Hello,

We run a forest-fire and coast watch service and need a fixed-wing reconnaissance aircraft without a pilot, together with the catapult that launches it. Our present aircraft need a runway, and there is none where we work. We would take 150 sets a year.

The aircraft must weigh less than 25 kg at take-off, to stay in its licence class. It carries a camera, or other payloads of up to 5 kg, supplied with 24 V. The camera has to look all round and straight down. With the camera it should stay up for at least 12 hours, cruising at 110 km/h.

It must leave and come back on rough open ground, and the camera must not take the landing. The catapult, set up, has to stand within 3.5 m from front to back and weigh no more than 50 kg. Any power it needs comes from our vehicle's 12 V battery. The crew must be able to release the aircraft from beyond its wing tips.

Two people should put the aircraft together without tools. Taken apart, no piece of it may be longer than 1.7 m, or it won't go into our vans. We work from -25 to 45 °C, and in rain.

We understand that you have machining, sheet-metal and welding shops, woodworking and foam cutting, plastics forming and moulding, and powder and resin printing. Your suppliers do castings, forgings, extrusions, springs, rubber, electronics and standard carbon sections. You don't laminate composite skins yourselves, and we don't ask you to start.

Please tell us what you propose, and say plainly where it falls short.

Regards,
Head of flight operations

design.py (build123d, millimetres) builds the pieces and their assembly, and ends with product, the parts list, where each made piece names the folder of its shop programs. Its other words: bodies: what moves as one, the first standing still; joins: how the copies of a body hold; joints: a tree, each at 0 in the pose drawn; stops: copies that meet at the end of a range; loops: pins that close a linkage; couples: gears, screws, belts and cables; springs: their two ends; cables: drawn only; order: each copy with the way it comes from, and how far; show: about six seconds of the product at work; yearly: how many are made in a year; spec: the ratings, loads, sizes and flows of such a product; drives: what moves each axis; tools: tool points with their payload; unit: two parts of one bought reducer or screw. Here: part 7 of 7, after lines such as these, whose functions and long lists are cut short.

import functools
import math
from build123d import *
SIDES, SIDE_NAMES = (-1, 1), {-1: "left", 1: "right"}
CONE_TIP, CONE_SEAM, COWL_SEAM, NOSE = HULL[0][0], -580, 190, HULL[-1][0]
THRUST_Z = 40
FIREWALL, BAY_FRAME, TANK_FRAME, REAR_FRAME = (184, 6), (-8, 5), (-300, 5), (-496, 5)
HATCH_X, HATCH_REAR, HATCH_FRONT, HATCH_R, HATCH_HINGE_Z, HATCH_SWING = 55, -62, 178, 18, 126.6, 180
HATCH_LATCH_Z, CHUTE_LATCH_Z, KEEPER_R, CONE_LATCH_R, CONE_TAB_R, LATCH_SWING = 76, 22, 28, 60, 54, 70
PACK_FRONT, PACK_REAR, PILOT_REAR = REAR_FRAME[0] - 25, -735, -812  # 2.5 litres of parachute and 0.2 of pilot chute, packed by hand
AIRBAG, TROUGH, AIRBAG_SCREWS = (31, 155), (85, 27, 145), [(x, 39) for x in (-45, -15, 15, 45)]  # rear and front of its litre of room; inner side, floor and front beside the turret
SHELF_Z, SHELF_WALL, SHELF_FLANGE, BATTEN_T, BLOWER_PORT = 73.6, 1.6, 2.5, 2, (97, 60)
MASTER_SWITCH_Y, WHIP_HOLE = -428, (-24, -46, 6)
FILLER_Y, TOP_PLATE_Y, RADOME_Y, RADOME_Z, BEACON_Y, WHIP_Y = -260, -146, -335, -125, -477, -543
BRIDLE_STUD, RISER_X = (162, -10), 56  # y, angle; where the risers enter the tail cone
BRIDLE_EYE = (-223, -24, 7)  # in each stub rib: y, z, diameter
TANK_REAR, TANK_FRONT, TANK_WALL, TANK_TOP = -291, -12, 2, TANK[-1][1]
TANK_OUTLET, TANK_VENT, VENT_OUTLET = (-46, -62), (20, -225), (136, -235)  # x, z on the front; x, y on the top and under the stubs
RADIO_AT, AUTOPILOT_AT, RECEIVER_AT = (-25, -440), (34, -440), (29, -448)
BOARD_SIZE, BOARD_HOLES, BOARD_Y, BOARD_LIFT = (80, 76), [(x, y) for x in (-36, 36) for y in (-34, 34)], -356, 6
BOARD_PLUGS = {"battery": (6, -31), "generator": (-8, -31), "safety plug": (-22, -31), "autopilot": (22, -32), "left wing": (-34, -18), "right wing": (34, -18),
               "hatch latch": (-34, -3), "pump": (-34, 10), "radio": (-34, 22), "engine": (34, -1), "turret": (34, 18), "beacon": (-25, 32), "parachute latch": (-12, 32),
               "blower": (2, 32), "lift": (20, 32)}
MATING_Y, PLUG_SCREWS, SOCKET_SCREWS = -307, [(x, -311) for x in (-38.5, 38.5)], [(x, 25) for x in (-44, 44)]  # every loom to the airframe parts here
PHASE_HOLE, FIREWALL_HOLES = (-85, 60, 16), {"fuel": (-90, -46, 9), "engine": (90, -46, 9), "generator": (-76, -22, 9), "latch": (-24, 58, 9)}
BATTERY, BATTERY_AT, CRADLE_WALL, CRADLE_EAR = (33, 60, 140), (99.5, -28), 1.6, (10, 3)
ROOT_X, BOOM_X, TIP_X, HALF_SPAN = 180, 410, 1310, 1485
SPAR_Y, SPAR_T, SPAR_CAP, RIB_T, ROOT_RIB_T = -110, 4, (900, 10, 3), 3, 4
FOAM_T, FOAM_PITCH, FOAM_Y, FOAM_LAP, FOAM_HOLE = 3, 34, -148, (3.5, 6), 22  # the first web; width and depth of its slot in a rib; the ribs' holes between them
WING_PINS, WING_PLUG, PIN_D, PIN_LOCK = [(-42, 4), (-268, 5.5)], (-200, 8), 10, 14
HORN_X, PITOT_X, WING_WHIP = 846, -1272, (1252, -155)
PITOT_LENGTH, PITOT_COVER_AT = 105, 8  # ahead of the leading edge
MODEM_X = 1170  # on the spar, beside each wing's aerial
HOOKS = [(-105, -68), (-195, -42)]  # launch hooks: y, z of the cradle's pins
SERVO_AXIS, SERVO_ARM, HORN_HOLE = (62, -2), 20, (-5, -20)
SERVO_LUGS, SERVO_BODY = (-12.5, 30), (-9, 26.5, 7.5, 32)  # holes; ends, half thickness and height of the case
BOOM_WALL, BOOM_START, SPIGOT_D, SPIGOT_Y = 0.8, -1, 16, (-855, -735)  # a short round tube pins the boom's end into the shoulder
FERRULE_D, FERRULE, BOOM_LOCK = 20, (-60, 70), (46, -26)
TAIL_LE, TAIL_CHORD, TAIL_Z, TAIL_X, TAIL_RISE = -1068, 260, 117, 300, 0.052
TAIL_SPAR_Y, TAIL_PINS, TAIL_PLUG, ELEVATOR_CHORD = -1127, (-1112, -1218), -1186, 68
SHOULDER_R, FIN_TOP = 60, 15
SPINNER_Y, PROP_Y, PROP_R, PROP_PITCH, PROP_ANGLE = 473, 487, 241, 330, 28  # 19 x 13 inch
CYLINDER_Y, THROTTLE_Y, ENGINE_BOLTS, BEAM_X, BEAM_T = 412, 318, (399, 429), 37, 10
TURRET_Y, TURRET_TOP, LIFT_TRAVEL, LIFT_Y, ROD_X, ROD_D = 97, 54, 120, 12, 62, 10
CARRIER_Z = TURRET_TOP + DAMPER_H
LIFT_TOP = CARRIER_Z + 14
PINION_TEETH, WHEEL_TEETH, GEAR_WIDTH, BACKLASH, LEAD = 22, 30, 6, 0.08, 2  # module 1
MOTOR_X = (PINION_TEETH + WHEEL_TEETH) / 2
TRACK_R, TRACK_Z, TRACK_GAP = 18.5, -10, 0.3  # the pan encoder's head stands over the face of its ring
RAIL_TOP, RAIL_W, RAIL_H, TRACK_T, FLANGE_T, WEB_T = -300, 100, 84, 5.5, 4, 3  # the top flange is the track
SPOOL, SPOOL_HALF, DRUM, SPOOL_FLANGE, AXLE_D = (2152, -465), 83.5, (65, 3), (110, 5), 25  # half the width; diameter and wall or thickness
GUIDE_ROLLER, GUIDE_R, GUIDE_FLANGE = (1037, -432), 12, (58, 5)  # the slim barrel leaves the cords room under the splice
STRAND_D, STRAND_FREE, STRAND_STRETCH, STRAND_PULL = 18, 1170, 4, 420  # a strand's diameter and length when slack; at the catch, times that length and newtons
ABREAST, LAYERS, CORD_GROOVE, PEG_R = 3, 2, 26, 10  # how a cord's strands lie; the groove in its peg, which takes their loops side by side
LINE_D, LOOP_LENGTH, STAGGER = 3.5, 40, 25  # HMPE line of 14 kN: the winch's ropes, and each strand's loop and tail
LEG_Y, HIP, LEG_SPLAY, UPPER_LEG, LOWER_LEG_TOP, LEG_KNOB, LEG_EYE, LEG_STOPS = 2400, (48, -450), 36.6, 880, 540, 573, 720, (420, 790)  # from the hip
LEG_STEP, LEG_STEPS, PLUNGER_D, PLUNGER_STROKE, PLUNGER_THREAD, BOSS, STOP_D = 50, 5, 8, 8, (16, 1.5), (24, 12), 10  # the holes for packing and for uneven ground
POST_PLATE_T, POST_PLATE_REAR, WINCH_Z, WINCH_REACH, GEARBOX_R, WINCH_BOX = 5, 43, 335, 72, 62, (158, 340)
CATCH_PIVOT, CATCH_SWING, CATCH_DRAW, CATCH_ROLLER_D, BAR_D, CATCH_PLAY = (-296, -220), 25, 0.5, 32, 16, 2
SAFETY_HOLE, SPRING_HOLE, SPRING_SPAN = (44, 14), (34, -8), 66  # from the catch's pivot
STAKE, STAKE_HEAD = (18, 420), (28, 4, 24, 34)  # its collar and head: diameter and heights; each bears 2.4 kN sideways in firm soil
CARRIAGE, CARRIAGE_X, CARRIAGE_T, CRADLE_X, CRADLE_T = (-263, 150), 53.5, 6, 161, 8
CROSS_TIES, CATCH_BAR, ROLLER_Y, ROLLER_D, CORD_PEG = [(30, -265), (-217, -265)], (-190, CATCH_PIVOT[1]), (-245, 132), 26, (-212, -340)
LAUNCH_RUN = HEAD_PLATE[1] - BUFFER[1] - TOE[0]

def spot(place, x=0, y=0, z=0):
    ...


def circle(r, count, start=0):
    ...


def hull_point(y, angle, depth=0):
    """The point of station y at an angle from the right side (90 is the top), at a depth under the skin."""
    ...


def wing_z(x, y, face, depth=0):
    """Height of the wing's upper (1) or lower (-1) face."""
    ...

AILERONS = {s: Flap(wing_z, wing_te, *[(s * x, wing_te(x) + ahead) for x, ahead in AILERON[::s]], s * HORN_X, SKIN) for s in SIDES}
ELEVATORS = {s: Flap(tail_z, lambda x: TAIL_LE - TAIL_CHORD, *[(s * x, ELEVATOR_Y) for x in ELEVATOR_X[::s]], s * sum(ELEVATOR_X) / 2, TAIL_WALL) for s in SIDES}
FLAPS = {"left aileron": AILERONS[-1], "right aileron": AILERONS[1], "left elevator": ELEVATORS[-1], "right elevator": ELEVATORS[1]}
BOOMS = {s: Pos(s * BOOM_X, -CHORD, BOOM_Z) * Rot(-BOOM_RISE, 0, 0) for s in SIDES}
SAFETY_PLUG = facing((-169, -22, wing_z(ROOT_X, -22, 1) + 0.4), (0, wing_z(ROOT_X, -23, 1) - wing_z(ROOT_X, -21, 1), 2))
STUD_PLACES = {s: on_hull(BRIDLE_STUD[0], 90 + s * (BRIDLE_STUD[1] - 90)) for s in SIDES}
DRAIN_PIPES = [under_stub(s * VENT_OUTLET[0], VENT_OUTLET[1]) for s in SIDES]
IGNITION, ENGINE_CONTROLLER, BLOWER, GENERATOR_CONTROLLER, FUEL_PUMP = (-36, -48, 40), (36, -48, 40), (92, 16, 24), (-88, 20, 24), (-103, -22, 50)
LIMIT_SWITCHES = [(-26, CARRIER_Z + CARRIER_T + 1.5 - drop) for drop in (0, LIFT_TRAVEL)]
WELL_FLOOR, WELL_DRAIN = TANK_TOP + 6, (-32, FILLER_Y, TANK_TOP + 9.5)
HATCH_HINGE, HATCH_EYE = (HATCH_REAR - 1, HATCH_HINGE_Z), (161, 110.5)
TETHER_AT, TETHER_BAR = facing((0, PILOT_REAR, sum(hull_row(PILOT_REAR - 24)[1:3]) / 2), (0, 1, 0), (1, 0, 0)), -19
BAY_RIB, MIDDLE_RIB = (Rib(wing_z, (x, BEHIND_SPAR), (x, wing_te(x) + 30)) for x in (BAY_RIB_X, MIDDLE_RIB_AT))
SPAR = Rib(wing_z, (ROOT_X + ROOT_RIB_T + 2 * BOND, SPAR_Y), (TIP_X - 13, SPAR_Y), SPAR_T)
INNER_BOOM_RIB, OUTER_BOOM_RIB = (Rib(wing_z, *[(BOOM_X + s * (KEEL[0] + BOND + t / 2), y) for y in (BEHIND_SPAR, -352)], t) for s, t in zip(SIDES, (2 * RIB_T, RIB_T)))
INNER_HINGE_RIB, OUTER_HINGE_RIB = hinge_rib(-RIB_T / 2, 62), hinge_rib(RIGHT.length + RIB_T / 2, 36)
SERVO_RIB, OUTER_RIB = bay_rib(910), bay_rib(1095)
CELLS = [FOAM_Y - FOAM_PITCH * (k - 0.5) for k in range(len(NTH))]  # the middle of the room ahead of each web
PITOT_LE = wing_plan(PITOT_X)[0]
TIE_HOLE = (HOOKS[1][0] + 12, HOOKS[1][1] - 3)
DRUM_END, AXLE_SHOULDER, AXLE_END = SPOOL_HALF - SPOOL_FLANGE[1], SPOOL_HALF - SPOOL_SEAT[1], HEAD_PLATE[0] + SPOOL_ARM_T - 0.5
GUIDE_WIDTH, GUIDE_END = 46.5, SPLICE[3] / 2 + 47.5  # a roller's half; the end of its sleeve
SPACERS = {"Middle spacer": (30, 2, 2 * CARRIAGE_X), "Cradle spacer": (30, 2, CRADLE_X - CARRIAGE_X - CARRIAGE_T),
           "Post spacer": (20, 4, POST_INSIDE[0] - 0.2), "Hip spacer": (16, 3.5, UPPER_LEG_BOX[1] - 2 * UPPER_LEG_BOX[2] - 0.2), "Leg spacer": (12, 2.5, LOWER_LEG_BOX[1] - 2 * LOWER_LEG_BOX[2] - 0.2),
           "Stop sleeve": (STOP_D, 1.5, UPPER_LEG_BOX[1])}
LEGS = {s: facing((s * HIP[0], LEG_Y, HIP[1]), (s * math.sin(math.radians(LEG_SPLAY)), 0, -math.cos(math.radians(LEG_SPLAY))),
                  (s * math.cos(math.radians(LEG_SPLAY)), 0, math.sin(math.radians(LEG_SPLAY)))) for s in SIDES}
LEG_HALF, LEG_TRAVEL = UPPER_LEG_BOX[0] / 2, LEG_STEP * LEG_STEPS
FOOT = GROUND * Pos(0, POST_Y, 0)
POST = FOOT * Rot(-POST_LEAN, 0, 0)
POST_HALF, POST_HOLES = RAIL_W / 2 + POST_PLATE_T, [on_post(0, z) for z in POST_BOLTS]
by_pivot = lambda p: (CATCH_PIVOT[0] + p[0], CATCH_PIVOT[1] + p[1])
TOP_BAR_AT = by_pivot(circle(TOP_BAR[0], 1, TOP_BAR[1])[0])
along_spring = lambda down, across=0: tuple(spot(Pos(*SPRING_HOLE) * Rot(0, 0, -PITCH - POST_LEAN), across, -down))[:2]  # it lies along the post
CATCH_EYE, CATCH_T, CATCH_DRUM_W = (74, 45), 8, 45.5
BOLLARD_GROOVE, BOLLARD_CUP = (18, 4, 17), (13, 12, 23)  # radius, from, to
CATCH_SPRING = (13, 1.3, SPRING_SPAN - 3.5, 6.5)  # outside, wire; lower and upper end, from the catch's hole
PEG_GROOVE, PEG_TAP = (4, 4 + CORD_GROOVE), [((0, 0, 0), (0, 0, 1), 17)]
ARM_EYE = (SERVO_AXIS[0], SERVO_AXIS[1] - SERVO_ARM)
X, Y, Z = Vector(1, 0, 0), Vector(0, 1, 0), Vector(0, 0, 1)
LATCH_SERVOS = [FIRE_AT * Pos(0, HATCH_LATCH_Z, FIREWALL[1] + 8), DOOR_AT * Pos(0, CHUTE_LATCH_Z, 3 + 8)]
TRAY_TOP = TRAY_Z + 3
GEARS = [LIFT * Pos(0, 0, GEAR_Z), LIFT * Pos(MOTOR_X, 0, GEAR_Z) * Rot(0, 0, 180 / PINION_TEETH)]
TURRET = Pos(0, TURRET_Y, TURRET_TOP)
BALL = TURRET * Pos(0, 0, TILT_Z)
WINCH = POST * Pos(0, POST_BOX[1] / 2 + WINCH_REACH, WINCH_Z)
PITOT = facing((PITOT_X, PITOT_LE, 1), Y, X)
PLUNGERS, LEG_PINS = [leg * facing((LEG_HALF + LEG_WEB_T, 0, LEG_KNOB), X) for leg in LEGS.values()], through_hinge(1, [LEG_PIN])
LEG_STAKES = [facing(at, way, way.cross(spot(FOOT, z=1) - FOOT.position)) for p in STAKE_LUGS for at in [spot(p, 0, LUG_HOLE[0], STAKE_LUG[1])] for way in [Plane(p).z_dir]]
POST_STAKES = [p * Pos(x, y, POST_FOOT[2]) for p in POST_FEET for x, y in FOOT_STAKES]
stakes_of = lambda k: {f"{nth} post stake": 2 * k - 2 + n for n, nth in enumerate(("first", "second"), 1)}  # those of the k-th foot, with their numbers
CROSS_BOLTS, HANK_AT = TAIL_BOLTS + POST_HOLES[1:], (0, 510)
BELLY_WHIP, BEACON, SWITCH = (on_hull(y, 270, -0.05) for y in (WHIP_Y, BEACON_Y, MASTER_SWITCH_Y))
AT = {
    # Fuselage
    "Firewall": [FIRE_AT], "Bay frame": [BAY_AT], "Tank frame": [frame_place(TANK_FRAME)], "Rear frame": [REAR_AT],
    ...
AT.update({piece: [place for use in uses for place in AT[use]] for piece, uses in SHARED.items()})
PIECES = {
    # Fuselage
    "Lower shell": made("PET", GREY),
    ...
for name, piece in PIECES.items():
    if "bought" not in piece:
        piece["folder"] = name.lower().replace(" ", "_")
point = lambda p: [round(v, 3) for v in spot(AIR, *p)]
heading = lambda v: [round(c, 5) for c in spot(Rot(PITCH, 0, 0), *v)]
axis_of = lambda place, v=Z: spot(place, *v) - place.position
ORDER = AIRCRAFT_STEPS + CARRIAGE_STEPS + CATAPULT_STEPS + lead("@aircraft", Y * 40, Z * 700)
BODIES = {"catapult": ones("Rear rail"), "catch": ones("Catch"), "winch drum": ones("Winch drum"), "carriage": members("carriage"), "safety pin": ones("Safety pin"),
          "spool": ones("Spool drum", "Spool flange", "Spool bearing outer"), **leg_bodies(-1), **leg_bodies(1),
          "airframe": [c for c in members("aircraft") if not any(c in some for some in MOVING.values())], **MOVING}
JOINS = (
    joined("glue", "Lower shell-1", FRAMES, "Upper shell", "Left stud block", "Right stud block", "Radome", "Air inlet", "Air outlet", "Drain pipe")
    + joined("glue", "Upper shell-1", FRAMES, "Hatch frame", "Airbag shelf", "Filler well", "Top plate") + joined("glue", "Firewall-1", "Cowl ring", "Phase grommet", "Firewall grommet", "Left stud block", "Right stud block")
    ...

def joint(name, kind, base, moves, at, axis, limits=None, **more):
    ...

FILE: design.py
def leg_joints(side):
    """To pack a leg, the rail's tip is held up, the stake drawn, the lower half pushed in, and the leg folded square under the rail."""
    k, word, leg = (side + 3) // 2, SIDE_NAMES[side], LEGS[side]
    pull = lambda name, base, place, far, **more: joint(f"{word} {name}", "slide", base, f"{word} {name}", place.position, axis_of(place), (0, far), **more)
    drawn, far = f"{word} leg stake", STAKE[1] + 10
    return [pull("leg stake", f"{word} lower leg", LEG_STAKES[k - 1], far, comes_out=True), *[pull(name, "catapult", POST_STAKES[n - 1], far, comes_out=True) for name, n in stakes_of(k).items()],
            pull("leg pin", "catapult", LEG_PINS[k - 1], 55, loose=True), pull("leg knob", f"{word} leg", PLUNGERS[k - 1], PLUNGER_STROKE, holds_by=[f"Leg knob-{k}", f"Leg plunger-{k}"]),
            joint(f"{word} leg", "hinge", "catapult", f"{word} leg", leg.position, Y * side, (0, LEG_SPLAY), holds_by=[f"Leg pin-{k}", f"Hinge fitting-{k}"],
                  after={drawn: far, f"{word} leg knob": PLUNGER_STROKE, f"{word} lower leg": LEG_TRAVEL, f"{word} leg pin": 55}),
            joint(f"{word} lower leg", "slide", f"{word} leg", f"{word} lower leg", PLUNGERS[k - 1].position, -axis_of(leg), (0, LEG_TRAVEL), holds_by=[f"Leg knob-{k}", f"Lower leg-{k}"],
                  after={drawn: far, f"{word} leg knob": PLUNGER_STROKE})]


def leg_stops(side):
    k, word = (side + 3) // 2, SIDE_NAMES[side]
    return [{"joint": f"{word} {name}", "at": at, "between": [a, b]} for name, at, a, b in (
        ("leg", 0, f"Hinge fitting-{k}", "Leg head-1"), ("leg", LEG_SPLAY, f"Upper leg-{k}", "Leg head-1"), *[("lower leg", at, f"Lower leg-{k}", f"Stop sleeve-{2 * k}") for at in (0, LEG_TRAVEL)],
        ("leg stake", 0, f"Leg stake-{k}", f"Stake lug-{k}"), *[(name, 0, f"Post stake-{n}", f"Post foot-{k}") for name, n in stakes_of(k).items()], *[("leg knob", at, f"Leg knob-{k}", f"Leg plunger-{k}") for at in (0, PLUNGER_STROKE)])]


THROW = {name: 20 if "aileron" in name else 25 for name in FLAPS}
CONE_THROW = REAR_FRAME[0] - PILOT_REAR + 20
JOINTS = [
    joint("safety pin", "slide", "catapult", "safety pin", (0, *by_pivot(SAFETY_HOLE)), -X, (0, 130), loose=True),
    joint("catch", "hinge", "catapult", "catch", (0, *CATCH_PIVOT), X, (0, CATCH_SWING), after={"safety pin": 130}),
    *leg_joints(-1), *leg_joints(1),
    joint("spool", "hinge", "catapult", "spool", (0, *SPOOL), X),
    joint("winch", "hinge", "catapult", "winch drum", WINCH.position, X),
    joint("launch", "slide", "catapult", "carriage", (0, 0, RAIL_TOP), Y, (0, LAUNCH_RUN), after={"safety pin": 130, "catch": CATCH_SWING}, holds_by="load"),
    joint("take-off", "slide", "carriage", "airframe", (0, *HOOKS[0]), Y, (0, 600), comes_out=True),
    joint("pitot cover", "slide", "airframe", "pitot cover", PITOT.position, Y, (0, PITOT_LENGTH), loose=True),
    joint("propeller", "hinge", "airframe", "propeller", (0, PROP_Y, THRUST_Z), Y),
    joint("throttle", "hinge", "airframe", "butterfly", (0, THROTTLE_Y, THRUST_Z), X, (0, 80)),
    *[j for name, flap in FLAPS.items() for j in (
        joint(name, "hinge", "airframe", name, flap.bay.position, flap.axis, (-THROW[name], THROW[name])),
        joint(f"{name} servo", "hinge", "airframe", f"{name} arm", spot(flap.bay, 0, *SERVO_AXIS), flap.axis),
        joint(f"{name} rod", "hinge", f"{name} arm", f"{name} rod", spot(flap.bay, 0, *ARM_EYE), flap.axis))],
    joint("payload lift", "slide", "airframe", "carrier", (0, LIFT_Y, CARRIER_Z), -Z, (0, LIFT_TRAVEL)),
    joint("lead screw", "hinge", "airframe", "lead screw", GEARS[0].position, Z),
    joint("lift motor", "hinge", "airframe", "lift pinion", GEARS[1].position, Z),
    joint("camera pan", "hinge", "carrier", "yoke", TURRET.position, Z),
    joint("camera tilt", "hinge", "yoke", "ball", BALL.position, X, (-90, 45)),
    joint("hatch latch", "hinge", "airframe", "hatch hook", LATCH_SERVOS[0].position, -Y, (0, LATCH_SWING)),
    joint("parachute latch", "hinge", "airframe", "cone hook", LATCH_SERVOS[1].position, Y, (0, LATCH_SWING)),
    joint("airbag hatch", "hinge", "airframe", "hatch", (0, *HATCH_HINGE), X, (0, HATCH_SWING), after={"hatch latch": LATCH_SWING}, holds_by=["Latch hook-1", "Keeper pin-1"]),
    # The cone latch holds the housing shut against the pilot chute's spring
    joint("parachute housing", "slide", "airframe", "cone", (0, CONE_SEAM, 20), -Y, (0, CONE_THROW), comes_out=True, after={"parachute latch": LATCH_SWING}, holds_by=["Cone latch-1", "Cone ring-1"]),
    # That spring, 3.7 J, throws the cone off the pack at 6 m/s; the pilot chute, with the cone on its tether, then draws the pack out and the canopy from its bag with 50 N at 20 m/s
    joint("parachute", "slide", "cone", "parachute", (0, PACK_FRONT, 20), Y, (0, CONE_THROW), comes_out=True, after={"parachute latch": LATCH_SWING, "parachute housing": CONE_THROW}, holds_by="load"),
]


def drive(name, fixed, moving, rated, peak, speed, **more):
    return {"joint": name, "by": [fixed, moving], "rated": rated, "peak": peak, "speed": speed, **more}


DRIVES = [
    drive("propeller", "Engine-1", "Crankshaft-1", 2.9, 3.2, 54000),
    drive("throttle", "Throttle body-1", "Throttle butterfly-1", 0.2, 0.4, 400),
    *[drive(name, f"Servo-{n}", f"Servo arm-{n}", 0.7, 1.5, 400) for n, name in enumerate(FLAPS, 1)],
    drive("payload lift", "Lift motor-1", "Lift motor shaft-1", 130, 260, 30),
    drive("camera pan", "Pan stator-1", "Pan rotor-1", 0.3, 0.8, 300),
    drive("camera tilt", "Tilt stator-1", "Tilt rotor-1", 0.12, 0.35, 300),
    drive("hatch latch", "Latch servo-1", "Latch servo arm-1", 0.7, 1.5, 400),
    drive("parachute latch", "Latch servo-2", "Latch servo arm-2", 0.7, 1.5, 400),
    drive("winch", "Winch-1", "Winch drum-1", 160, 190, 150, brake=True),
]


# ======================================================================== Cables, hoses and cords

def cable(d, finish, *way):
    """A run through points; a body's name among them holds for the points after it."""
    body, stops = "airframe", []
    for item in way:
        if isinstance(item, str):
            body = item
        else:
            stops.append((body, Vector(item)))
    legs = [b - a for (_, a), (_, b) in zip(stops, stops[1:])]
    along = [(a.normalized() * a.length ** 0.5 + b.normalized() * b.length ** 0.5).normalized() for a, b in zip(legs[:1] + legs, legs + legs[-1:])]
    return {"d": d, "finish": finish, "through": [[body, point(p), heading(v)] for (body, p), v in zip(stops, along)]}


def leads(apart, *way):
    """A red and a black core side by side."""
    return [cable(1.2, colour, *[p if isinstance(p, str) else Vector(p) + apart * side for p in way]) for side, colour in zip(SIDES, (RED, LOOM))]


LOOM, RED, HOSE, CORD, LATEX = "black rubber", "red rubber", "yellow rubber", "#c4c6ca fabric", "#c4c6ca rubber"
BOARD_TOP = TRAY_TOP + BOARD_LIFT + 1.6


def plug(name, dx=0, rise=12):
    """Out of a plug on the power board."""
    x, y = BOARD_PLUGS[name]
    return [(x + dx, BOARD_Y + y, BOARD_TOP + z) for z in (5, 5 + rise)]


def to_drawer_plug(x, *way):
    """On to the top of the drawer's plug."""
    return [*way, (x, MATING_Y - 7, 44), (x, MATING_Y - 4, 37)]


def socket(side, k):
    """Out of an end of the drawer's socket."""
    return [(side * x, y, 15.5 + 2.7 * k) for x, y in ((56, MATING_Y + 3.5), (72, MATING_Y - 2))]


def lane(side, k, upto=6):
    """The k-th way forward through a wing stub, past the tank and over the joiner."""
    x = 128 + 5.5 * k
    return [(side * u, y, z) for u, y, z in [(104 + 3 * k, -320 - 3 * k, 12), (x, -298, 6), (x, -215, 19), (x - 2, -132, 29), (x - 1 - 3 * k, -55, 14 + 2 * k), (126, -6, 5.5 * k - 4)][:upto]]


def eye(rib, y, side, dy=0):
    """The middle of a rib's hole."""
    s = rib.hole(y, 0, 0)[0]
    return spot(rib.place(side), s + dy, rib.middle(s))

def wing_cables(side):
    at = lambda x, y, z: (side * x, y, z)
    root = lambda dy, dz: [at(ROOT_X + 16, *WING_PLUG), eye(BAY_RIB, CELLS[2], side, dy) + Z * dz, at(370, CELLS[2] - dy, 8 + dz)]
    past_boom = lambda dz: [at(x, y, 9 + dz) for x, y in ((INNER_BOOM_RIB.a.X, CELLS[2] + 5), (BOOM_X, CELLS[2] + 17), (OUTER_BOOM_RIB.a.X, CELLS[1] - 4))]
    outward = lambda dy, dz: [*root(-3, dz), *past_boom(dz), at(441, FOAM_Y - 4, 9 + dz), at(462, CELLS[0] - 4, 9 + dz), *[eye(rib, CELLS[0], side, dy) for rib in (MIDDLE_RIB, INNER_HINGE_RIB, SERVO_RIB, OUTER_RIB)]]
    servo = lambda flap, *points: [spot(flap.bay, -26 - side * x, SERVO_AXIS[0] + SERVO_BODY[1] + y, z) for x, y, z in points]
    whip_x, whip_y = WING_WHIP
    bend = [at(BOOM_X - SHOULDER_R + SHOULDER_R * math.sin(a), y, TAIL_Z - SHOULDER_R + SHOULDER_R * math.cos(a)) for a, y in ((1.57, -1250), (1.2, -1252), (0.6, -1222), (0, -1192))]
    return [
        cable(4, LOOM, *socket(side, 0), at(100, -336, 10), at(128, -330, 4), at(150, -298, 4), at(146, -232, 8), at(149, -206, 8), at(ROOT_X - 18, *WING_PLUG)),
        cable(3, LOOM, *root(-3, 0), *past_boom(0), at(455, CELLS[1], 9), *[eye(rib, CELLS[1], side) for rib in (MIDDLE_RIB, INNER_HINGE_RIB)], *servo(AILERONS[side], (40, 10, 5), (10, 10, 2), (0, 0, -2))),
        cable(3, LOOM, *root(3, 0), at(INNER_BOOM_RIB.a.X, CELLS[2] - 4, 8), at(BOOM_X - 2, -220, 9), at(BOOM_X - 1, -268, 12), spot(BOOMS[side], y=FERRULE[1] + 18)),
        cable(2, LOOM, *outward(-3, 3), at(MODEM_X - 35, -119, 7), at(MODEM_X - 18, -116, 7)),
        cable(2, LOOM, at(MODEM_X + 18, -116, 7), at(MODEM_X + 32, -120, 9), at(whip_x - 25, whip_y + 10, 10), at(whip_x, whip_y, wing_z(whip_x, whip_y, -1) + 9)),
        cable(3, LOOM, *[spot(BOOMS[side], y=y) for y in (FERRULE[1] - 16, 0, -400, -820, SPIGOT_Y[0])], *bend, at(TAIL_X + 18, TAIL_PLUG, TAIL_Z)),
        cable(3, LOOM, at(TAIL_X - 16, TAIL_PLUG, TAIL_Z), at(226, TAIL_PLUG, TAIL_Z),
              *servo(ELEVATORS[side], *[(-50, -10, 2), (-30, 10, 2), (-12, 14, 1)] if side > 0 else [(-24, 2, 2), (-11, 13, 1)], (0, 0, -2))),
    ] + [cable(2, LOOM, *outward(3, -3), at(1215, -130, 7), at(1230, SPAR_Y, SPAR.middle(1230 - SPAR.a.X)), at(1248, -96, 4),
               (PITOT_X + 3, PITOT_LE - 47, 1))] * (side < 0)


in_turret = lambda *points: [spot(TURRET, *p) for p in points]
DOWN_THE_SHAFT = lambda side, y: in_turret((0, y, -28), (0, y, -43), (side * 9, y, -51), (side * 34, y, -51))
DOWN_THE_ARM = lambda side, y: in_turret((side * 52, y, -48), (side * 60.5, y, -55), (side * 61, y, -80))
riser = lambda side: [hull_point(y, 90 + side * (a - 90), -1.8) for y, a in ((150, -13), (90, -20), (0, -24), (-150, -24), (-300, -26), (-440, -34), (-545, -46))]
CORD_END, PEG_X = WINCH.position + Vector(0, 130, 31), CARRIAGE_X + CARRIAGE_T + sum(PEG_GROOVE) / 2
STRANDS, DRAWN_D, ROPE_EYE = ABREAST * LAYERS, STRAND_D / math.sqrt(STRAND_STRETCH), CORD_END + X * 26
STRAND = {"bought": f"latex rubber cord {STRAND_D} x {STRAND_FREE}, unbraided, UV-coated, 40 Shore A: {STRAND_PULL} N at {STRAND_STRETCH} times its length, where it is {DRAWN_D:g} across",
          "free_d": STRAND_D, "free_length": STRAND_FREE, "stretch": STRAND_STRETCH, "newtons": STRAND_PULL}
toward = lambda a, b, share: Vector(a) + (Vector(b) - Vector(a)) * share


def strand(side, k):
    """From its loop on the peg, round the spool and over the guide roller to its tail on the winch's rope. Loop and tail are knotted into the rubber's ends and lashed.
    Slack, the strands end short of the spool; no two tails are of one length, so the thick ends pass spool and roller one by one as the winch draws."""
    (y, z), (column, layer) = CORD_PEG, divmod(k, LAYERS)
    inset, high = (column + 0.5) * DRAWN_D, (layer + 0.5) * DRAWN_D
    across, up = ABREAST * DRAWN_D / 2 - inset, high - LAYERS * DRAWN_D / 2
    start = Vector(PEG_X + across, y + LOOP_LENGTH, z + up)
    turn = circle(DRUM[0] / 2 + high, 8, 90)
    on_spool = [Vector(DRUM_END - inset, SPOOL[0] + u, SPOOL[1] + v) for u, v in turn[:1] + turn[:3:-1]]
    on_guide = Vector(GUIDE_END - 0.5 - GUIDE_FLANGE[1] - inset, GUIDE_ROLLER[0], GUIDE_ROLLER[1] + GUIDE_R + LAYERS * DRAWN_D - high)
    end = ROPE_EYE + Vector(across, (k + 1) * STAGGER, -up)
    way = [toward(start, on_spool[0], 0.98), *on_spool, *[toward(on_spool[-1], on_guide, t) for t in (0.05, 0.95, 1)], *[toward(on_guide, end, t) for t in (0.05, 1)]]
    on_peg = [(PEG_X + ((STRANDS - 1) / 2 - k) * LINE_D, y + u, z + v) for u, v in circle(PEG_R + LINE_D / 2, 8)[2:7]]
    sided = lambda *points: [(side * px, py, pz) for px, py, pz in points]
    return [cable(LINE_D, CORD, "carriage", *sided(start, *on_peg, start)), {**cable(DRAWN_D, LATEX, "carriage", *sided(start), "catapult", *sided(*way)), **STRAND},
            cable(LINE_D, CORD, "catapult", *sided(end, ROPE_EYE))]


LANYARD_HANK = [spot(FOOT, HANK_AT[0] - u, HANK_AT[1] + v, 2 + 0.25 * k) for k, (u, v) in enumerate(circle(58, 6) * 12)]
to_pack = lambda side, dx: [(side * (RISER_X + dx), CONE_SEAM + 11, -48), (side * (RISER_X + dx), CONE_SEAM + 5, -40), "parachute", (side * (53 + dx), CONE_SEAM + 4, CHUTE_LATCH_Z - CONE_TAB_R + 1)]
to_battery = lambda core: [(x, y, z + 1.5 * core) for x, y, z in ((138, -55, 14), (131, -6, 3), (127, 12, -8), (BATTERY_AT[0] + BATTERY[0] / 2, 14, -18))]
to_drain = lambda side: [(side * 113, -235, 42), (side * 123, -235, 16), *[spot(DRAIN_PIPES[side > 0], z=z) for z in (-16, -9)]]
firewall = lambda hole: [(FIREWALL_HOLES[hole][0], y, FIREWALL_HOLES[hole][1]) for y in (FIREWALL[0] - 4, sum(FIREWALL) + 3)]
ROPE_D, ROPE_X, ROPE_BIGHT = 10, POST_HALF + 11, 535
rope_eye = lambda side, middle, r, start: [(side * ROPE_X, middle[0] + u, middle[1] + v) for u, v in circle(r + ROPE_D / 2, 12, start)[:8]]
rope_bight = lambda side: [*[spot(POST, side * x, y, z) for x, y, z in ((72, 20, 490), (74, -12, 420), (72, -24, 330), (71, -25, 230), (76, -6, 125))],
                           *[spot(FOOT, side * x, y, z) for x, y, z in ((84, 66, 48), (86, 140, 6), (92, ROPE_BIGHT - 20, 5), (80, ROPE_BIGHT, 5), (68, ROPE_BIGHT - 20, 5), (72, 135, 6), (70, 58, 50))],
                           *[spot(POST, side * x, y, z) for x, y, z in ((64, -20, 120), (61, -36, 230), (61, -36, 400), (63, -20, 490))]]
wire_eye = lambda side: [spot(AT["Wire lug"][side > 0], 0, *p) for p in ((22, -3), (14, -3.5), (13.5, 3), (22, 3.5))]
REMOTE_COIL = [spot(FOOT, 85 + 5.5 * min(max(k - 19, 0) / 3, 1), 68 + r * u, 302 + r * v) for k, (u, v) in enumerate((circle(1, 8, 90) * 6)[:43]) for r in [46 + 0.65 * abs(k - 20)]]
hold_back = lambda side: [(side * 183, *TIE_HOLE), (side * 175, *TIE_HOLE), *[(side * 172, HOOKS[1][0] + u, HOOKS[1][1] + v) for u, v in circle(9, 8)[1:]], (side * 174, *TIE_HOLE)]

# Rails
#   24 V bus, 15 A: battery (22.2 V 4 Ah) by F1 and starter-generator (300 W) by F2; the two-pole master switch opens both leads. Its branches:
#     left and right wing, F4 and F5 of 3 A each: an aileron and an elevator servo (1 A each at peak), the 433 MHz modem, and on the left the pitot
#     radio, F7 of 2 A; turret, F8 of 2 A; lift, by the bridge U3, which limits itself to 1.9 A
#     engine, F6 of 3 A, through the safety plug: engine controller, pump, and converter U1 (7.4 V, 1.5 A at peak) for ignition and throttle
#   24 V recovery rail, 7 A: straight from the battery by F3, so no fault on the bus takes it down: both latch servos (1 A each at peak), blower (2.5 A),
#     and converter U2 (5 V, 3 A) for autopilot, satellite receiver, beacon and limit switches
#   The safety plug's second circuit lies in the starter-generator's lead: with the plug out there is no starter, spark or fuel
# Drives
#   aileron and elevator servos: own drivers and encoders; 24 V and CAN by the wing and boom looms
#   latch servos: the same, on a serial line of their own from the autopilot, by the latch looms
#   engine, throttle, Hall sensor, ignition: engine controller, by the engine loom; Q2 cuts the pump, which stops the engine
#   starter-generator: generator controller, by three silicone cores of 6 mm2, commanded by CAN on a branch of the engine loom. It cranks with 80 A in the phases,
#     3 N m, for which it takes 15 A from the bus; airbag blower: Q1, by the blower lead
#   lift motor with encoder, two limit switches: bridge U3 and autopilot, by the lift leads
#   pan motor and encoder: pan driver, by the turret loom; tilt motor and encoder: tilt driver, through the slip ring, as are the cameras
MASTER_SWITCH = spot(SWITCH, z=-26)
CABLES = [
    # On the drawer; whatever leaves it goes through its plug, so it slides out with no loom to undo
    *[cable(2.5, colour, *to_drawer_plug(BOARD_PLUGS[name][0] + d, *plug(name, d, 14), (BOARD_PLUGS[name][0] + d, BOARD_Y - 10, 45))) for name in ("battery", "generator") for colour, d in ((RED, -2.5), (LOOM, 2.5))],
    *[cable(d, LOOM, *to_drawer_plug(x, *plug(name))) for name, x, d in (("safety plug", -15, 2.5), ("left wing", -19, 3), ("hatch latch", -22.5, 2), ("pump", -25, 2), ("beacon", -27.5, 2),
                                                                         ("blower", -1.5, 2.5), ("lift", 13, 3), ("right wing", 17, 3), ("engine", 21, 3), ("turret", 25, 3))],
    *[cable(2, LOOM, *to_drawer_plug(x, (u, RADIO_AT[1] + 31, 20), (u, -398, 25), (u + 2, -380, z))) for x, u, z in ((-30, -46, 42), (-32.5, -51, 44))],
    cable(3, LOOM, *plug("autopilot", rise=8), (28, -396, 41), (38, -402, 36), (42, AUTOPILOT_AT[1] + 33, 30)),
    cable(2, LOOM, (RECEIVER_AT[0], RECEIVER_AT[1] + 13, 44), (RECEIVER_AT[0], -426, 43), (RECEIVER_AT[0], -419, 37)),
    cable(3, LOOM, (AUTOPILOT_AT[0] - 23, -420, 21), (RADIO_AT[0] + 32, -420, 21)),
    cable(3, LOOM, *plug("radio"), (-36, -352, 46), (-38, -384, 36), (-38, -398, 24), (-38, RADIO_AT[1] + 31, 20)),
    cable(3, LOOM, *plug("parachute latch"), (0, -350, 47), (9, -410, 43), (10, -460, 43), (10, -474, 39), spot(LATCH_SERVOS[1], 10, SERVO_BODY[2], 5 - SERVO_BODY[3])),
    # From the drawer's socket: battery and generator by way of the master switch, the safety plug, the aerials
    *[cable(2.5, RED, *socket(side, k), (side * (74 + d), -340, 0), (side * (58 + d), -390, -30), (side * 24, -422 + d, -42), MASTER_SWITCH + Vector(side * 3, d, 0))
      for side, k, d in ((1, 7, 3), (-1, 7, 3))],
    cable(2.5, RED, MASTER_SWITCH + Vector(3, -3, 0), (26, -427, -42), (70, -390, -24), *lane(1, 3, 4), *to_battery(1)),
    cable(2.5, LOOM, *socket(1, 6), *lane(1, 3, 4), *to_battery(-1)),
    cable(2.5, RED, MASTER_SWITCH + Vector(-3, -3, 0), (-26, -427, -42), (-70, -390, -24), *lane(-1, 3, 4), (-149, -70, 20), (-153, -36, 8), (-163, -26, 3), spot(SAFETY_PLUG, -2, 0, -10)),
    cable(2.5, RED, spot(SAFETY_PLUG, 2, 0, -10), (-158, -19, 2), (-138, -12, 2), (-126, -4, -6), (-123, 50, -7), (-111, 120, 3), (-101, FIREWALL[0] - 24, 10)),
    cable(2.5, LOOM, *socket(-1, 1), *lane(-1, 0), (-122, 50, -4), (-110, 120, 6), (-98, FIREWALL[0] - 24, 12)),
    cable(3, RED, *socket(-1, 6), *lane(-1, 3, 4), (-147, -70, 20), (-151, -34, 8), (-162, -24, 3), spot(SAFETY_PLUG, z=-10)),
    cable(2.5, LOOM, *socket(-1, 2), (-78, -326, -8), (-52, -336, -52), (-10, -336, -72), (0, RADOME_Y, -92), (0, RADOME_Y, RADOME_Z + 11.4)),
    cable(2.5, LOOM, *socket(-1, 2), (-80, -340, -4), (-64, -430, -30), *[(WHIP_HOLE[0], y, WHIP_HOLE[1]) for y in (-484, -502)], (-18, -530, -53), spot(BELLY_WHIP, z=-7.5) - X * 4),
    cable(2, LOOM, *socket(-1, 5), (-76, -340, 4), (-56, -440, -34), (-10, -473, -48), spot(BEACON, z=-8)),
    # Engine
    *[cable(5, RED, (x + u, 167 - v, GENERATOR_CONTROLLER[1] + 26), (x + u, 171.5 - 0.7 * v, z - 4 + 0.7 * v), *[(x + u, y, z + v) for y in (183, 196)], (-76 + u, 250, 60 + v), (-62 + u, 320, 60 + v),
            (-2.3 * a, 362, THRUST_Z + 1.7 * b), (-1.6 * a, 381, THRUST_Z + 1.5 * b), (-a, 380, THRUST_Z + b)) for x, z in [PHASE_HOLE[:2]] for (u, v), (a, b) in zip(circle(3.1, 3, 270), circle(26, 24, 25)[:3])],
    cable(4, LOOM, *socket(1, 1), *lane(1, 0), (125, 40, -14), (122.5, 95, -36), (121, 136, -44), (114, 156, -46), (96, 168, -46), *firewall("engine"), (80, 203, -47), (64, 205, -48)),
    cable(3, LOOM, (8, 200, -48), (-8, 200, -48)),
    cable(2, LOOM, (64, 200, -56), (70, 200, -66), (40, 198, -76), (-40, 198, -76), (-68, 200, -66), (-72, 202, -34), *firewall("generator")[::-1], (-77, 170, -15), (-78, 169, -6)),
    cable(4, LOOM, (-30, 210, -48), (-20, 250, -39), (-13, 290, -33), (-10, 316, -50), (-9, 345, -73), (-8, CYLINDER_Y - 46, THRUST_Z - 120)),
    cable(3, LOOM, (28, 210, -40), (25, 240, -24), (22, 262, 22), (21, 275, 37), (21, THROTTLE_Y - 30, THRUST_Z)),
    cable(2, LOOM, (50, 210, -40), (58, 260, -8), (54, 340, 20), (46, 400, 19), (28, 444, 22), (12, 451, 28)),
    cable(2.5, LOOM, *socket(-1, 4), *lane(-1, 2), (-120, 10, 11), (-108, 13, 9), (FUEL_PUMP[0], 12, FUEL_PUMP[1] + 20)),
    cable(5, HOSE, spot(AT["Fuel pickup"][0], z=-19), (-40, -90, -74), (-10, -200, -80), (0, TANK_REAR + 45, -80)),
    cable(11, "brass", (0, TANK_REAR + 45, -80), (0, TANK_REAR + 20, -80)),  # the pickup's weighted filter
    cable(5, HOSE, spot(AT["Fuel pickup"][0], z=16), (-47, 17, -65), (-56, 30, -71), (-76, 32, -70), (-97, 18, -58), (FUEL_PUMP[0], 12, FUEL_PUMP[1] - 20)),
    cable(5, HOSE, (FUEL_PUMP[0], 23, FUEL_PUMP[1]), (-99, 80, -34), (-92, 150, -45), *firewall("fuel"), (-77, 222, -33), (-50, 255, -16), (-12, 282, -8), (0, THROTTLE_Y - 15, -8)),
    cable(4, HOSE, (*TANK_VENT, TANK_TOP + 7), (25, -225, 116), (34, -225, 114.5), (48, -226, 107), (74, -227, 91), (98, -228, 68), *to_drain(1)),
    cable(4, HOSE, WELL_DRAIN, (-40, -259, 112.5), (-50, -257, 106), (-74, -252, 90), (-97, -247, 68), *to_drain(-1)),
    # Recovery
    cable(3, LOOM, *socket(-1, 3), *lane(-1, 1), (-116, 50, 12), (-94, 110, 14), (-78, 142, 22), (-62, 160, 45), (-42, 171, 57), *firewall("latch"), (-20, 203, 67), spot(LATCH_SERVOS[0], SERVO_BODY[0], 0, -28)),
    cable(3, LOOM, *socket(1, 3), *lane(1, 2), (120, 50, 12), (102, 120, 16), (BLOWER[0], FIREWALL[0] - 34, BLOWER[1])),
    cable(10, LOOM, (BLOWER[0], 172, BLOWER[1] + 22), (94, 161, 53), (BLOWER_PORT[0], TROUGH[2], BLOWER_PORT[1])),
    # The airbag's rear half is tied to the hatch's tip, and the tail cone to the pilot chute's crown by 0.5 m of cord of 1 kN
    cable(1.5, CORD, (7, AIRBAG[1], HATCH_EYE[1]), "hatch", *[(x, *HATCH_EYE) for x in (5, -5)], (-7, AIRBAG[1], HATCH_EYE[1])),
    cable(1.5, CORD, "cone", *[spot(TETHER_AT, 0, u, TETHER_BAR + v) for u, v in circle(3.3, 4, 180)[:3]],
          *[spot(TETHER_AT, u, v, 0.16 * k - 14) for k, (u, v) in enumerate(circle(6.8, 6, 120) * 12)], "parachute", spot(TETHER_AT, -4, 4)),
    # The bridle: two short legs of 9 kN take the opening shock of 2 kN to the stub ribs, and two long ones level the aircraft on its back
    *[cable(3, "#8a9a50 fabric", (s * (ROOT_X + 1), *BRIDLE_EYE[:2]), (s * 172, BRIDLE_EYE[0] - 4, BRIDLE_EYE[1]), (s * 150, -275, -24),
            *[hull_point(y, 90 + s * (a - 90), -2) for y, a in ((-360, -26), (-440, -31), (-545, -43))], *to_pack(s, 1.5)) for s in SIDES],
    *[cable(2.5, "#8a9a50 fabric", spot(STUD_PLACES[s], z=4.5), *riser(s), *to_pack(s, -1.5)) for s in SIDES],
    # Lift and turret
    cable(3, LOOM, *socket(1, 4), *lane(1, 3, 5), (123, -20, -4), (112, -10.3, -24), (90, -10.3, -30), (60, -10.3, -30), (38, -6, -16), (28, 4, -2), (MOTOR_X, LIFT_Y, LIFT_TOP - 66)),
    *[cable(2, LOOM, *socket(1, 5), *lane(1, 3, 5), (121, -20, 10), (106, -10.2, 0.45 * z), (80, -10.2, 0.8 * z), (40, -10, z), (x + 4, -10, z)) for x, z in LIMIT_SWITCHES],
    cable(4, LOOM, *socket(1, 2), *lane(1, 1), (118, 22, 8), (98, 38, 8), (82, 50, 8), (75, 62, 10), "carrier", (77, 74, 30), (76, 79, 58), (65, 82, 69.5), (36, 84, 69), (24, 88, 67), (22, 92, TURRET_TOP + 8)),
    cable(3, LOOM, "carrier", *in_turret((15, 0, 3), (12, 0, 3))),
    *leads(X * 0.6, "carrier", *in_turret((-8, -8, 4), (-14, -30, 5), (-16, -42, 0), (-16, -43, -7), (-21, -47, -10))),
    *leads(X * 0.6, "carrier", *in_turret((-22, -46, -9), (-16.5, -42, -4), (-16.5, -41, 2), (-17, -29, 5.5), (-17, -18, 1), (-18, -18, -12))),
    cable(1.5, LOOM, "carrier", *in_turret((-19, -46, -7), (-15.5, -45, -4), (-15.5, -43, 2), (-16, -29, 5), (-16.5, -18, 1), (-15, -17, -5), (-8, -19, -6), (10, -18, -6), (TRACK_R, -8, -6))),
    *leads((Y + Z) * 0.45, "yoke", *DOWN_THE_SHAFT(1, -2.5), *in_turret((43, -12, -49), (34, -40, -49), (20, -50, -49))),
    *[core for s in SIDES for core in leads((Y + Z) * 0.45, "yoke", *in_turret((s * 20, -54, -49), (s * 42, -38, -49), (s * 52, -12, -47)), *DOWN_THE_ARM(s, -2.5)[1:], spot(BALL, s * 58, -2.5, 22))],
    *[cable(1.6, LOOM, "yoke", *DOWN_THE_SHAFT(s, 2), *DOWN_THE_ARM(s, 2), spot(BALL, s * 64, 1, 22), spot(BALL, s * 66.5, 0, 6), spot(BALL, s * 61, 0, 0), "ball", spot(BALL, s * 48), spot(BALL, s * 36)) for s in SIDES],
    cable(2, LOOM, "ball", *[spot(BALL, *p) for p in ((27, -14, -16), (27, -26, -12), (27, -31, 0), (27, -27, 11), (27, -20, 13))]),
    *wing_cables(-1), *wing_cables(1),
    # Catapult, rigged for a launch: the two cords' strands, drawn as stretched, and the two ropes of 4.2 m by which the winch draws them taut; it takes each in two layers
    *[run for s in SIDES for k in range(STRANDS) for run in strand(s, k)],
    *[cable(LINE_D, CORD, "catapult", CORD_END + X * s * ROPE_EYE.X, *[spot(WINCH, s * 24, *p) for p in circle(26, 8, 120)[:6]]) for s in SIDES],
    # Two arresting ropes of 2 m between their eyes, three-strand nylon, 22 kN each: from a spliced eye round the carriage's rear cross bar, through a bight on the ground, to one round a side roller
    *[cable(ROPE_D, "black fabric", "carriage", *rope_eye(s, CROSS_TIES[1], SPACERS["Cradle spacer"][0] / 2, 330), "catapult", *rope_bight(s), *rope_eye(s, CATCH_PIVOT, BOLLARD_GROOVE[0], 330)) for s in SIDES],
    # Ties of 150 N hold the aircraft back against its propeller's thrust; they break as the carriage is stopped
    *[cable(1.5, CORD, "carriage", *hold_back(s)) for s in SIDES],
    # The winch's leads, that of its remote, coiled on the post, and the legs' tie
    *[cable(6, colour, "catapult", *[spot(POST, *p) for p in ((32 - z, -42, WINCH_BOX[0]), (36 - z, -46, 140 - z), (62, -54, 128 - z), (84, -20, 136 - z), (88 + z, 50, 170), (92 + z, 92, 236), (94 + z, 97, WINCH_Z - 46))])
      for colour, z in ((RED, 0), (LOOM, 12))],
    cable(5, "#c8502e rubber", "catapult", spot(POST, 30, -44, WINCH_BOX[1]), spot(POST, 36, -50, 360), spot(POST, 62, -54, 372), *REMOTE_COIL,
          *[spot(FOOT, *p) for p in ((98, 14, 230), (104, 44, 110), (70, 96, 40), (12, 124, 16))], spot(AT["Winch remote"][0], z=14)),
    cable(2, "stainless steel", "left leg", *wire_eye(-1), "right leg", *wire_eye(1)[::-1]),
    # The lanyard runs from the catch's horn over the top bar, and is pulled from behind the tail; its 5 m lie in a hank until then
    cable(3, "#8c9094 fabric", "catch", *[(x, *by_pivot(CATCH_EYE)) for x in (-CATCH_T / 2, CATCH_T / 2 + 2)], "catapult", *[(8, TOP_BAR_AT[0] + u, TOP_BAR_AT[1] + v) for u, v in circle(BAR_D / 2 + 1.5, 8, 65)[:3]],
          *[spot(POST, *p) for p in ((22, -56, 545), (30, -56, 470), (8, -62, 405), (-38, -56, 362), (-48, -54, 300), (-46, -50, 120))],
          *[spot(FOOT, *p) for p in ((-36, -52, 16), (-24, -34, 2), (-30, 40, 2), (-44, 150, 2), (-60, 380, 2))],
          *LANYARD_HANK, *[spot(AT["Lanyard handle"][0], *p) for p in ((-40, 28, 22), (-12, 46, 14), (0, 30, 9))]),
]

product = {
    "name": "Raybird-3 fixed-wing reconnaissance UAV on its catapult",
    "yearly": 150,
    "pieces": PIECES,
    "bodies": BODIES,
    "joins": JOINS,
    "joints": JOINTS,
    "stops": [{"joint": "catch", "at": 0, "between": ["Catch-1", "Catch roller-1"]}, {"joint": "catch", "at": CATCH_SWING, "between": ["Catch-1", "Top bar-1"]}, *leg_stops(-1), *leg_stops(1),
              {"joint": "launch", "at": 0, "between": ["Carriage plate-1", "Post plate-1"]}, {"joint": "launch", "at": LAUNCH_RUN, "between": ["Carriage plate-1", "Buffer-1"]},
              {"joint": "take-off", "at": 0, "between": ["Stub rib-1", "Cradle pin-1"]},
              {"joint": "payload lift", "at": 0, "between": ["Guide bush-1", "Lift bracket-1"]}, {"joint": "payload lift", "at": LIFT_TRAVEL, "between": ["Guide bush-1", "Lift bracket-2"]},
              {"joint": "airbag hatch", "at": 0, "between": ["Hatch-1", "Hatch frame-1"]}, {"joint": "airbag hatch", "at": HATCH_SWING, "between": ["Hatch-1", "Top plate-1"]},
              {"joint": "parachute housing", "at": 0, "between": ["Cone ring-1", "Rear frame-1"]}, {"joint": "parachute", "at": 0, "between": ["Pilot chute-1", "Cone plug-1"]}],
    "loops": [{"between": [f"{name} rod", name], "at": point(spot(flap.bay, 0, *HORN_HOLE)), "axis": heading(flap.axis)} for name, flap in FLAPS.items()],
    "couples": [{"follows": "lead screw", "drive": "payload lift", "ratio": 360 / LEAD, "between": ["Lead screw-1", "Lead nut-1"], "unit": True},
                {"follows": "lift motor", "drive": "lead screw", "ratio": -WHEEL_TEETH / PINION_TEETH, "between": ["Lift pinion-1", "Lift wheel-1"]}],
    "springs": [{"copy": "Catch spring-1", "from": ["catapult", point((0, *by_pivot(along_spring(CATCH_SPRING[2]))))], "to": ["catch", point((0, *by_pivot(along_spring(CATCH_SPRING[3]))))]}],
    "drives": DRIVES,
    "tools": [{"on": "Lift carrier-1", "at": point((0, TURRET_Y - 40, CARRIER_Z)), "payload_kg": 5}],
    "cables": CABLES,
    "order": ORDER,

    "show": [
        {"move": {"pitot cover": PITOT_LENGTH, "safety pin": 130}, "seconds": 0.3},
        {"move": {"left aileron": 20, "right aileron": -20, "left elevator": -25, "right elevator": -25, "propeller": 360, "winch": 180}, "seconds": 0.7},
        {"move": {"left aileron": -20, "right aileron": 20, "left elevator": 25, "right elevator": 25, "propeller": 1080, "winch": 360, "throttle": 80}, "seconds": 0.7},
        {"move": {"left aileron": 0, "right aileron": 0, "left elevator": -8, "right elevator": -8, "propeller": 1800, "catch": CATCH_SWING}, "seconds": 0.4},
        {"move": {"launch": LAUNCH_RUN, "spool": -1440, "propeller": 3240}, "seconds": 1.0},
        {"move": {"take-off": 600, "propeller": 3960}, "seconds": 0.4},
        {"move": {"payload lift": LIFT_TRAVEL, "propeller": 5400}, "seconds": 1.0},
        {"move": {"camera pan": 180, "camera tilt": -80, "left aileron": 10, "right aileron": -10, "propeller": 6840}, "seconds": 1.0},
        {"move": {"camera pan": 360, "camera tilt": -20, "left aileron": 0, "right aileron": 0, "propeller": 8280}, "seconds": 1.0},
        {"move": {"payload lift": 0, "camera tilt": 0, "throttle": 0, "propeller": 8640}, "seconds": 0.6},
        {"move": {"hatch latch": LATCH_SWING, "parachute latch": LATCH_SWING}, "seconds": 0.2},
        {"move": {"airbag hatch": HATCH_SWING}, "seconds": 0.6},
    ],
    # It balances at 36% of the mean chord with the turret, and 27% with the full payload; the neutral point lies near 46%
    "spec": {"grams": 48200, "volts": 24, "use": "vehicle, outdoor", "celsius": [-25, 45],
             "flows": [{"of": "petrol", "bar": 0, "in": point((0, FILLER_Y, TANK_TOP - 1)), "out": point(spot(AT["Fuel pickup"][0], z=-19)), "bore": 3}]},
}
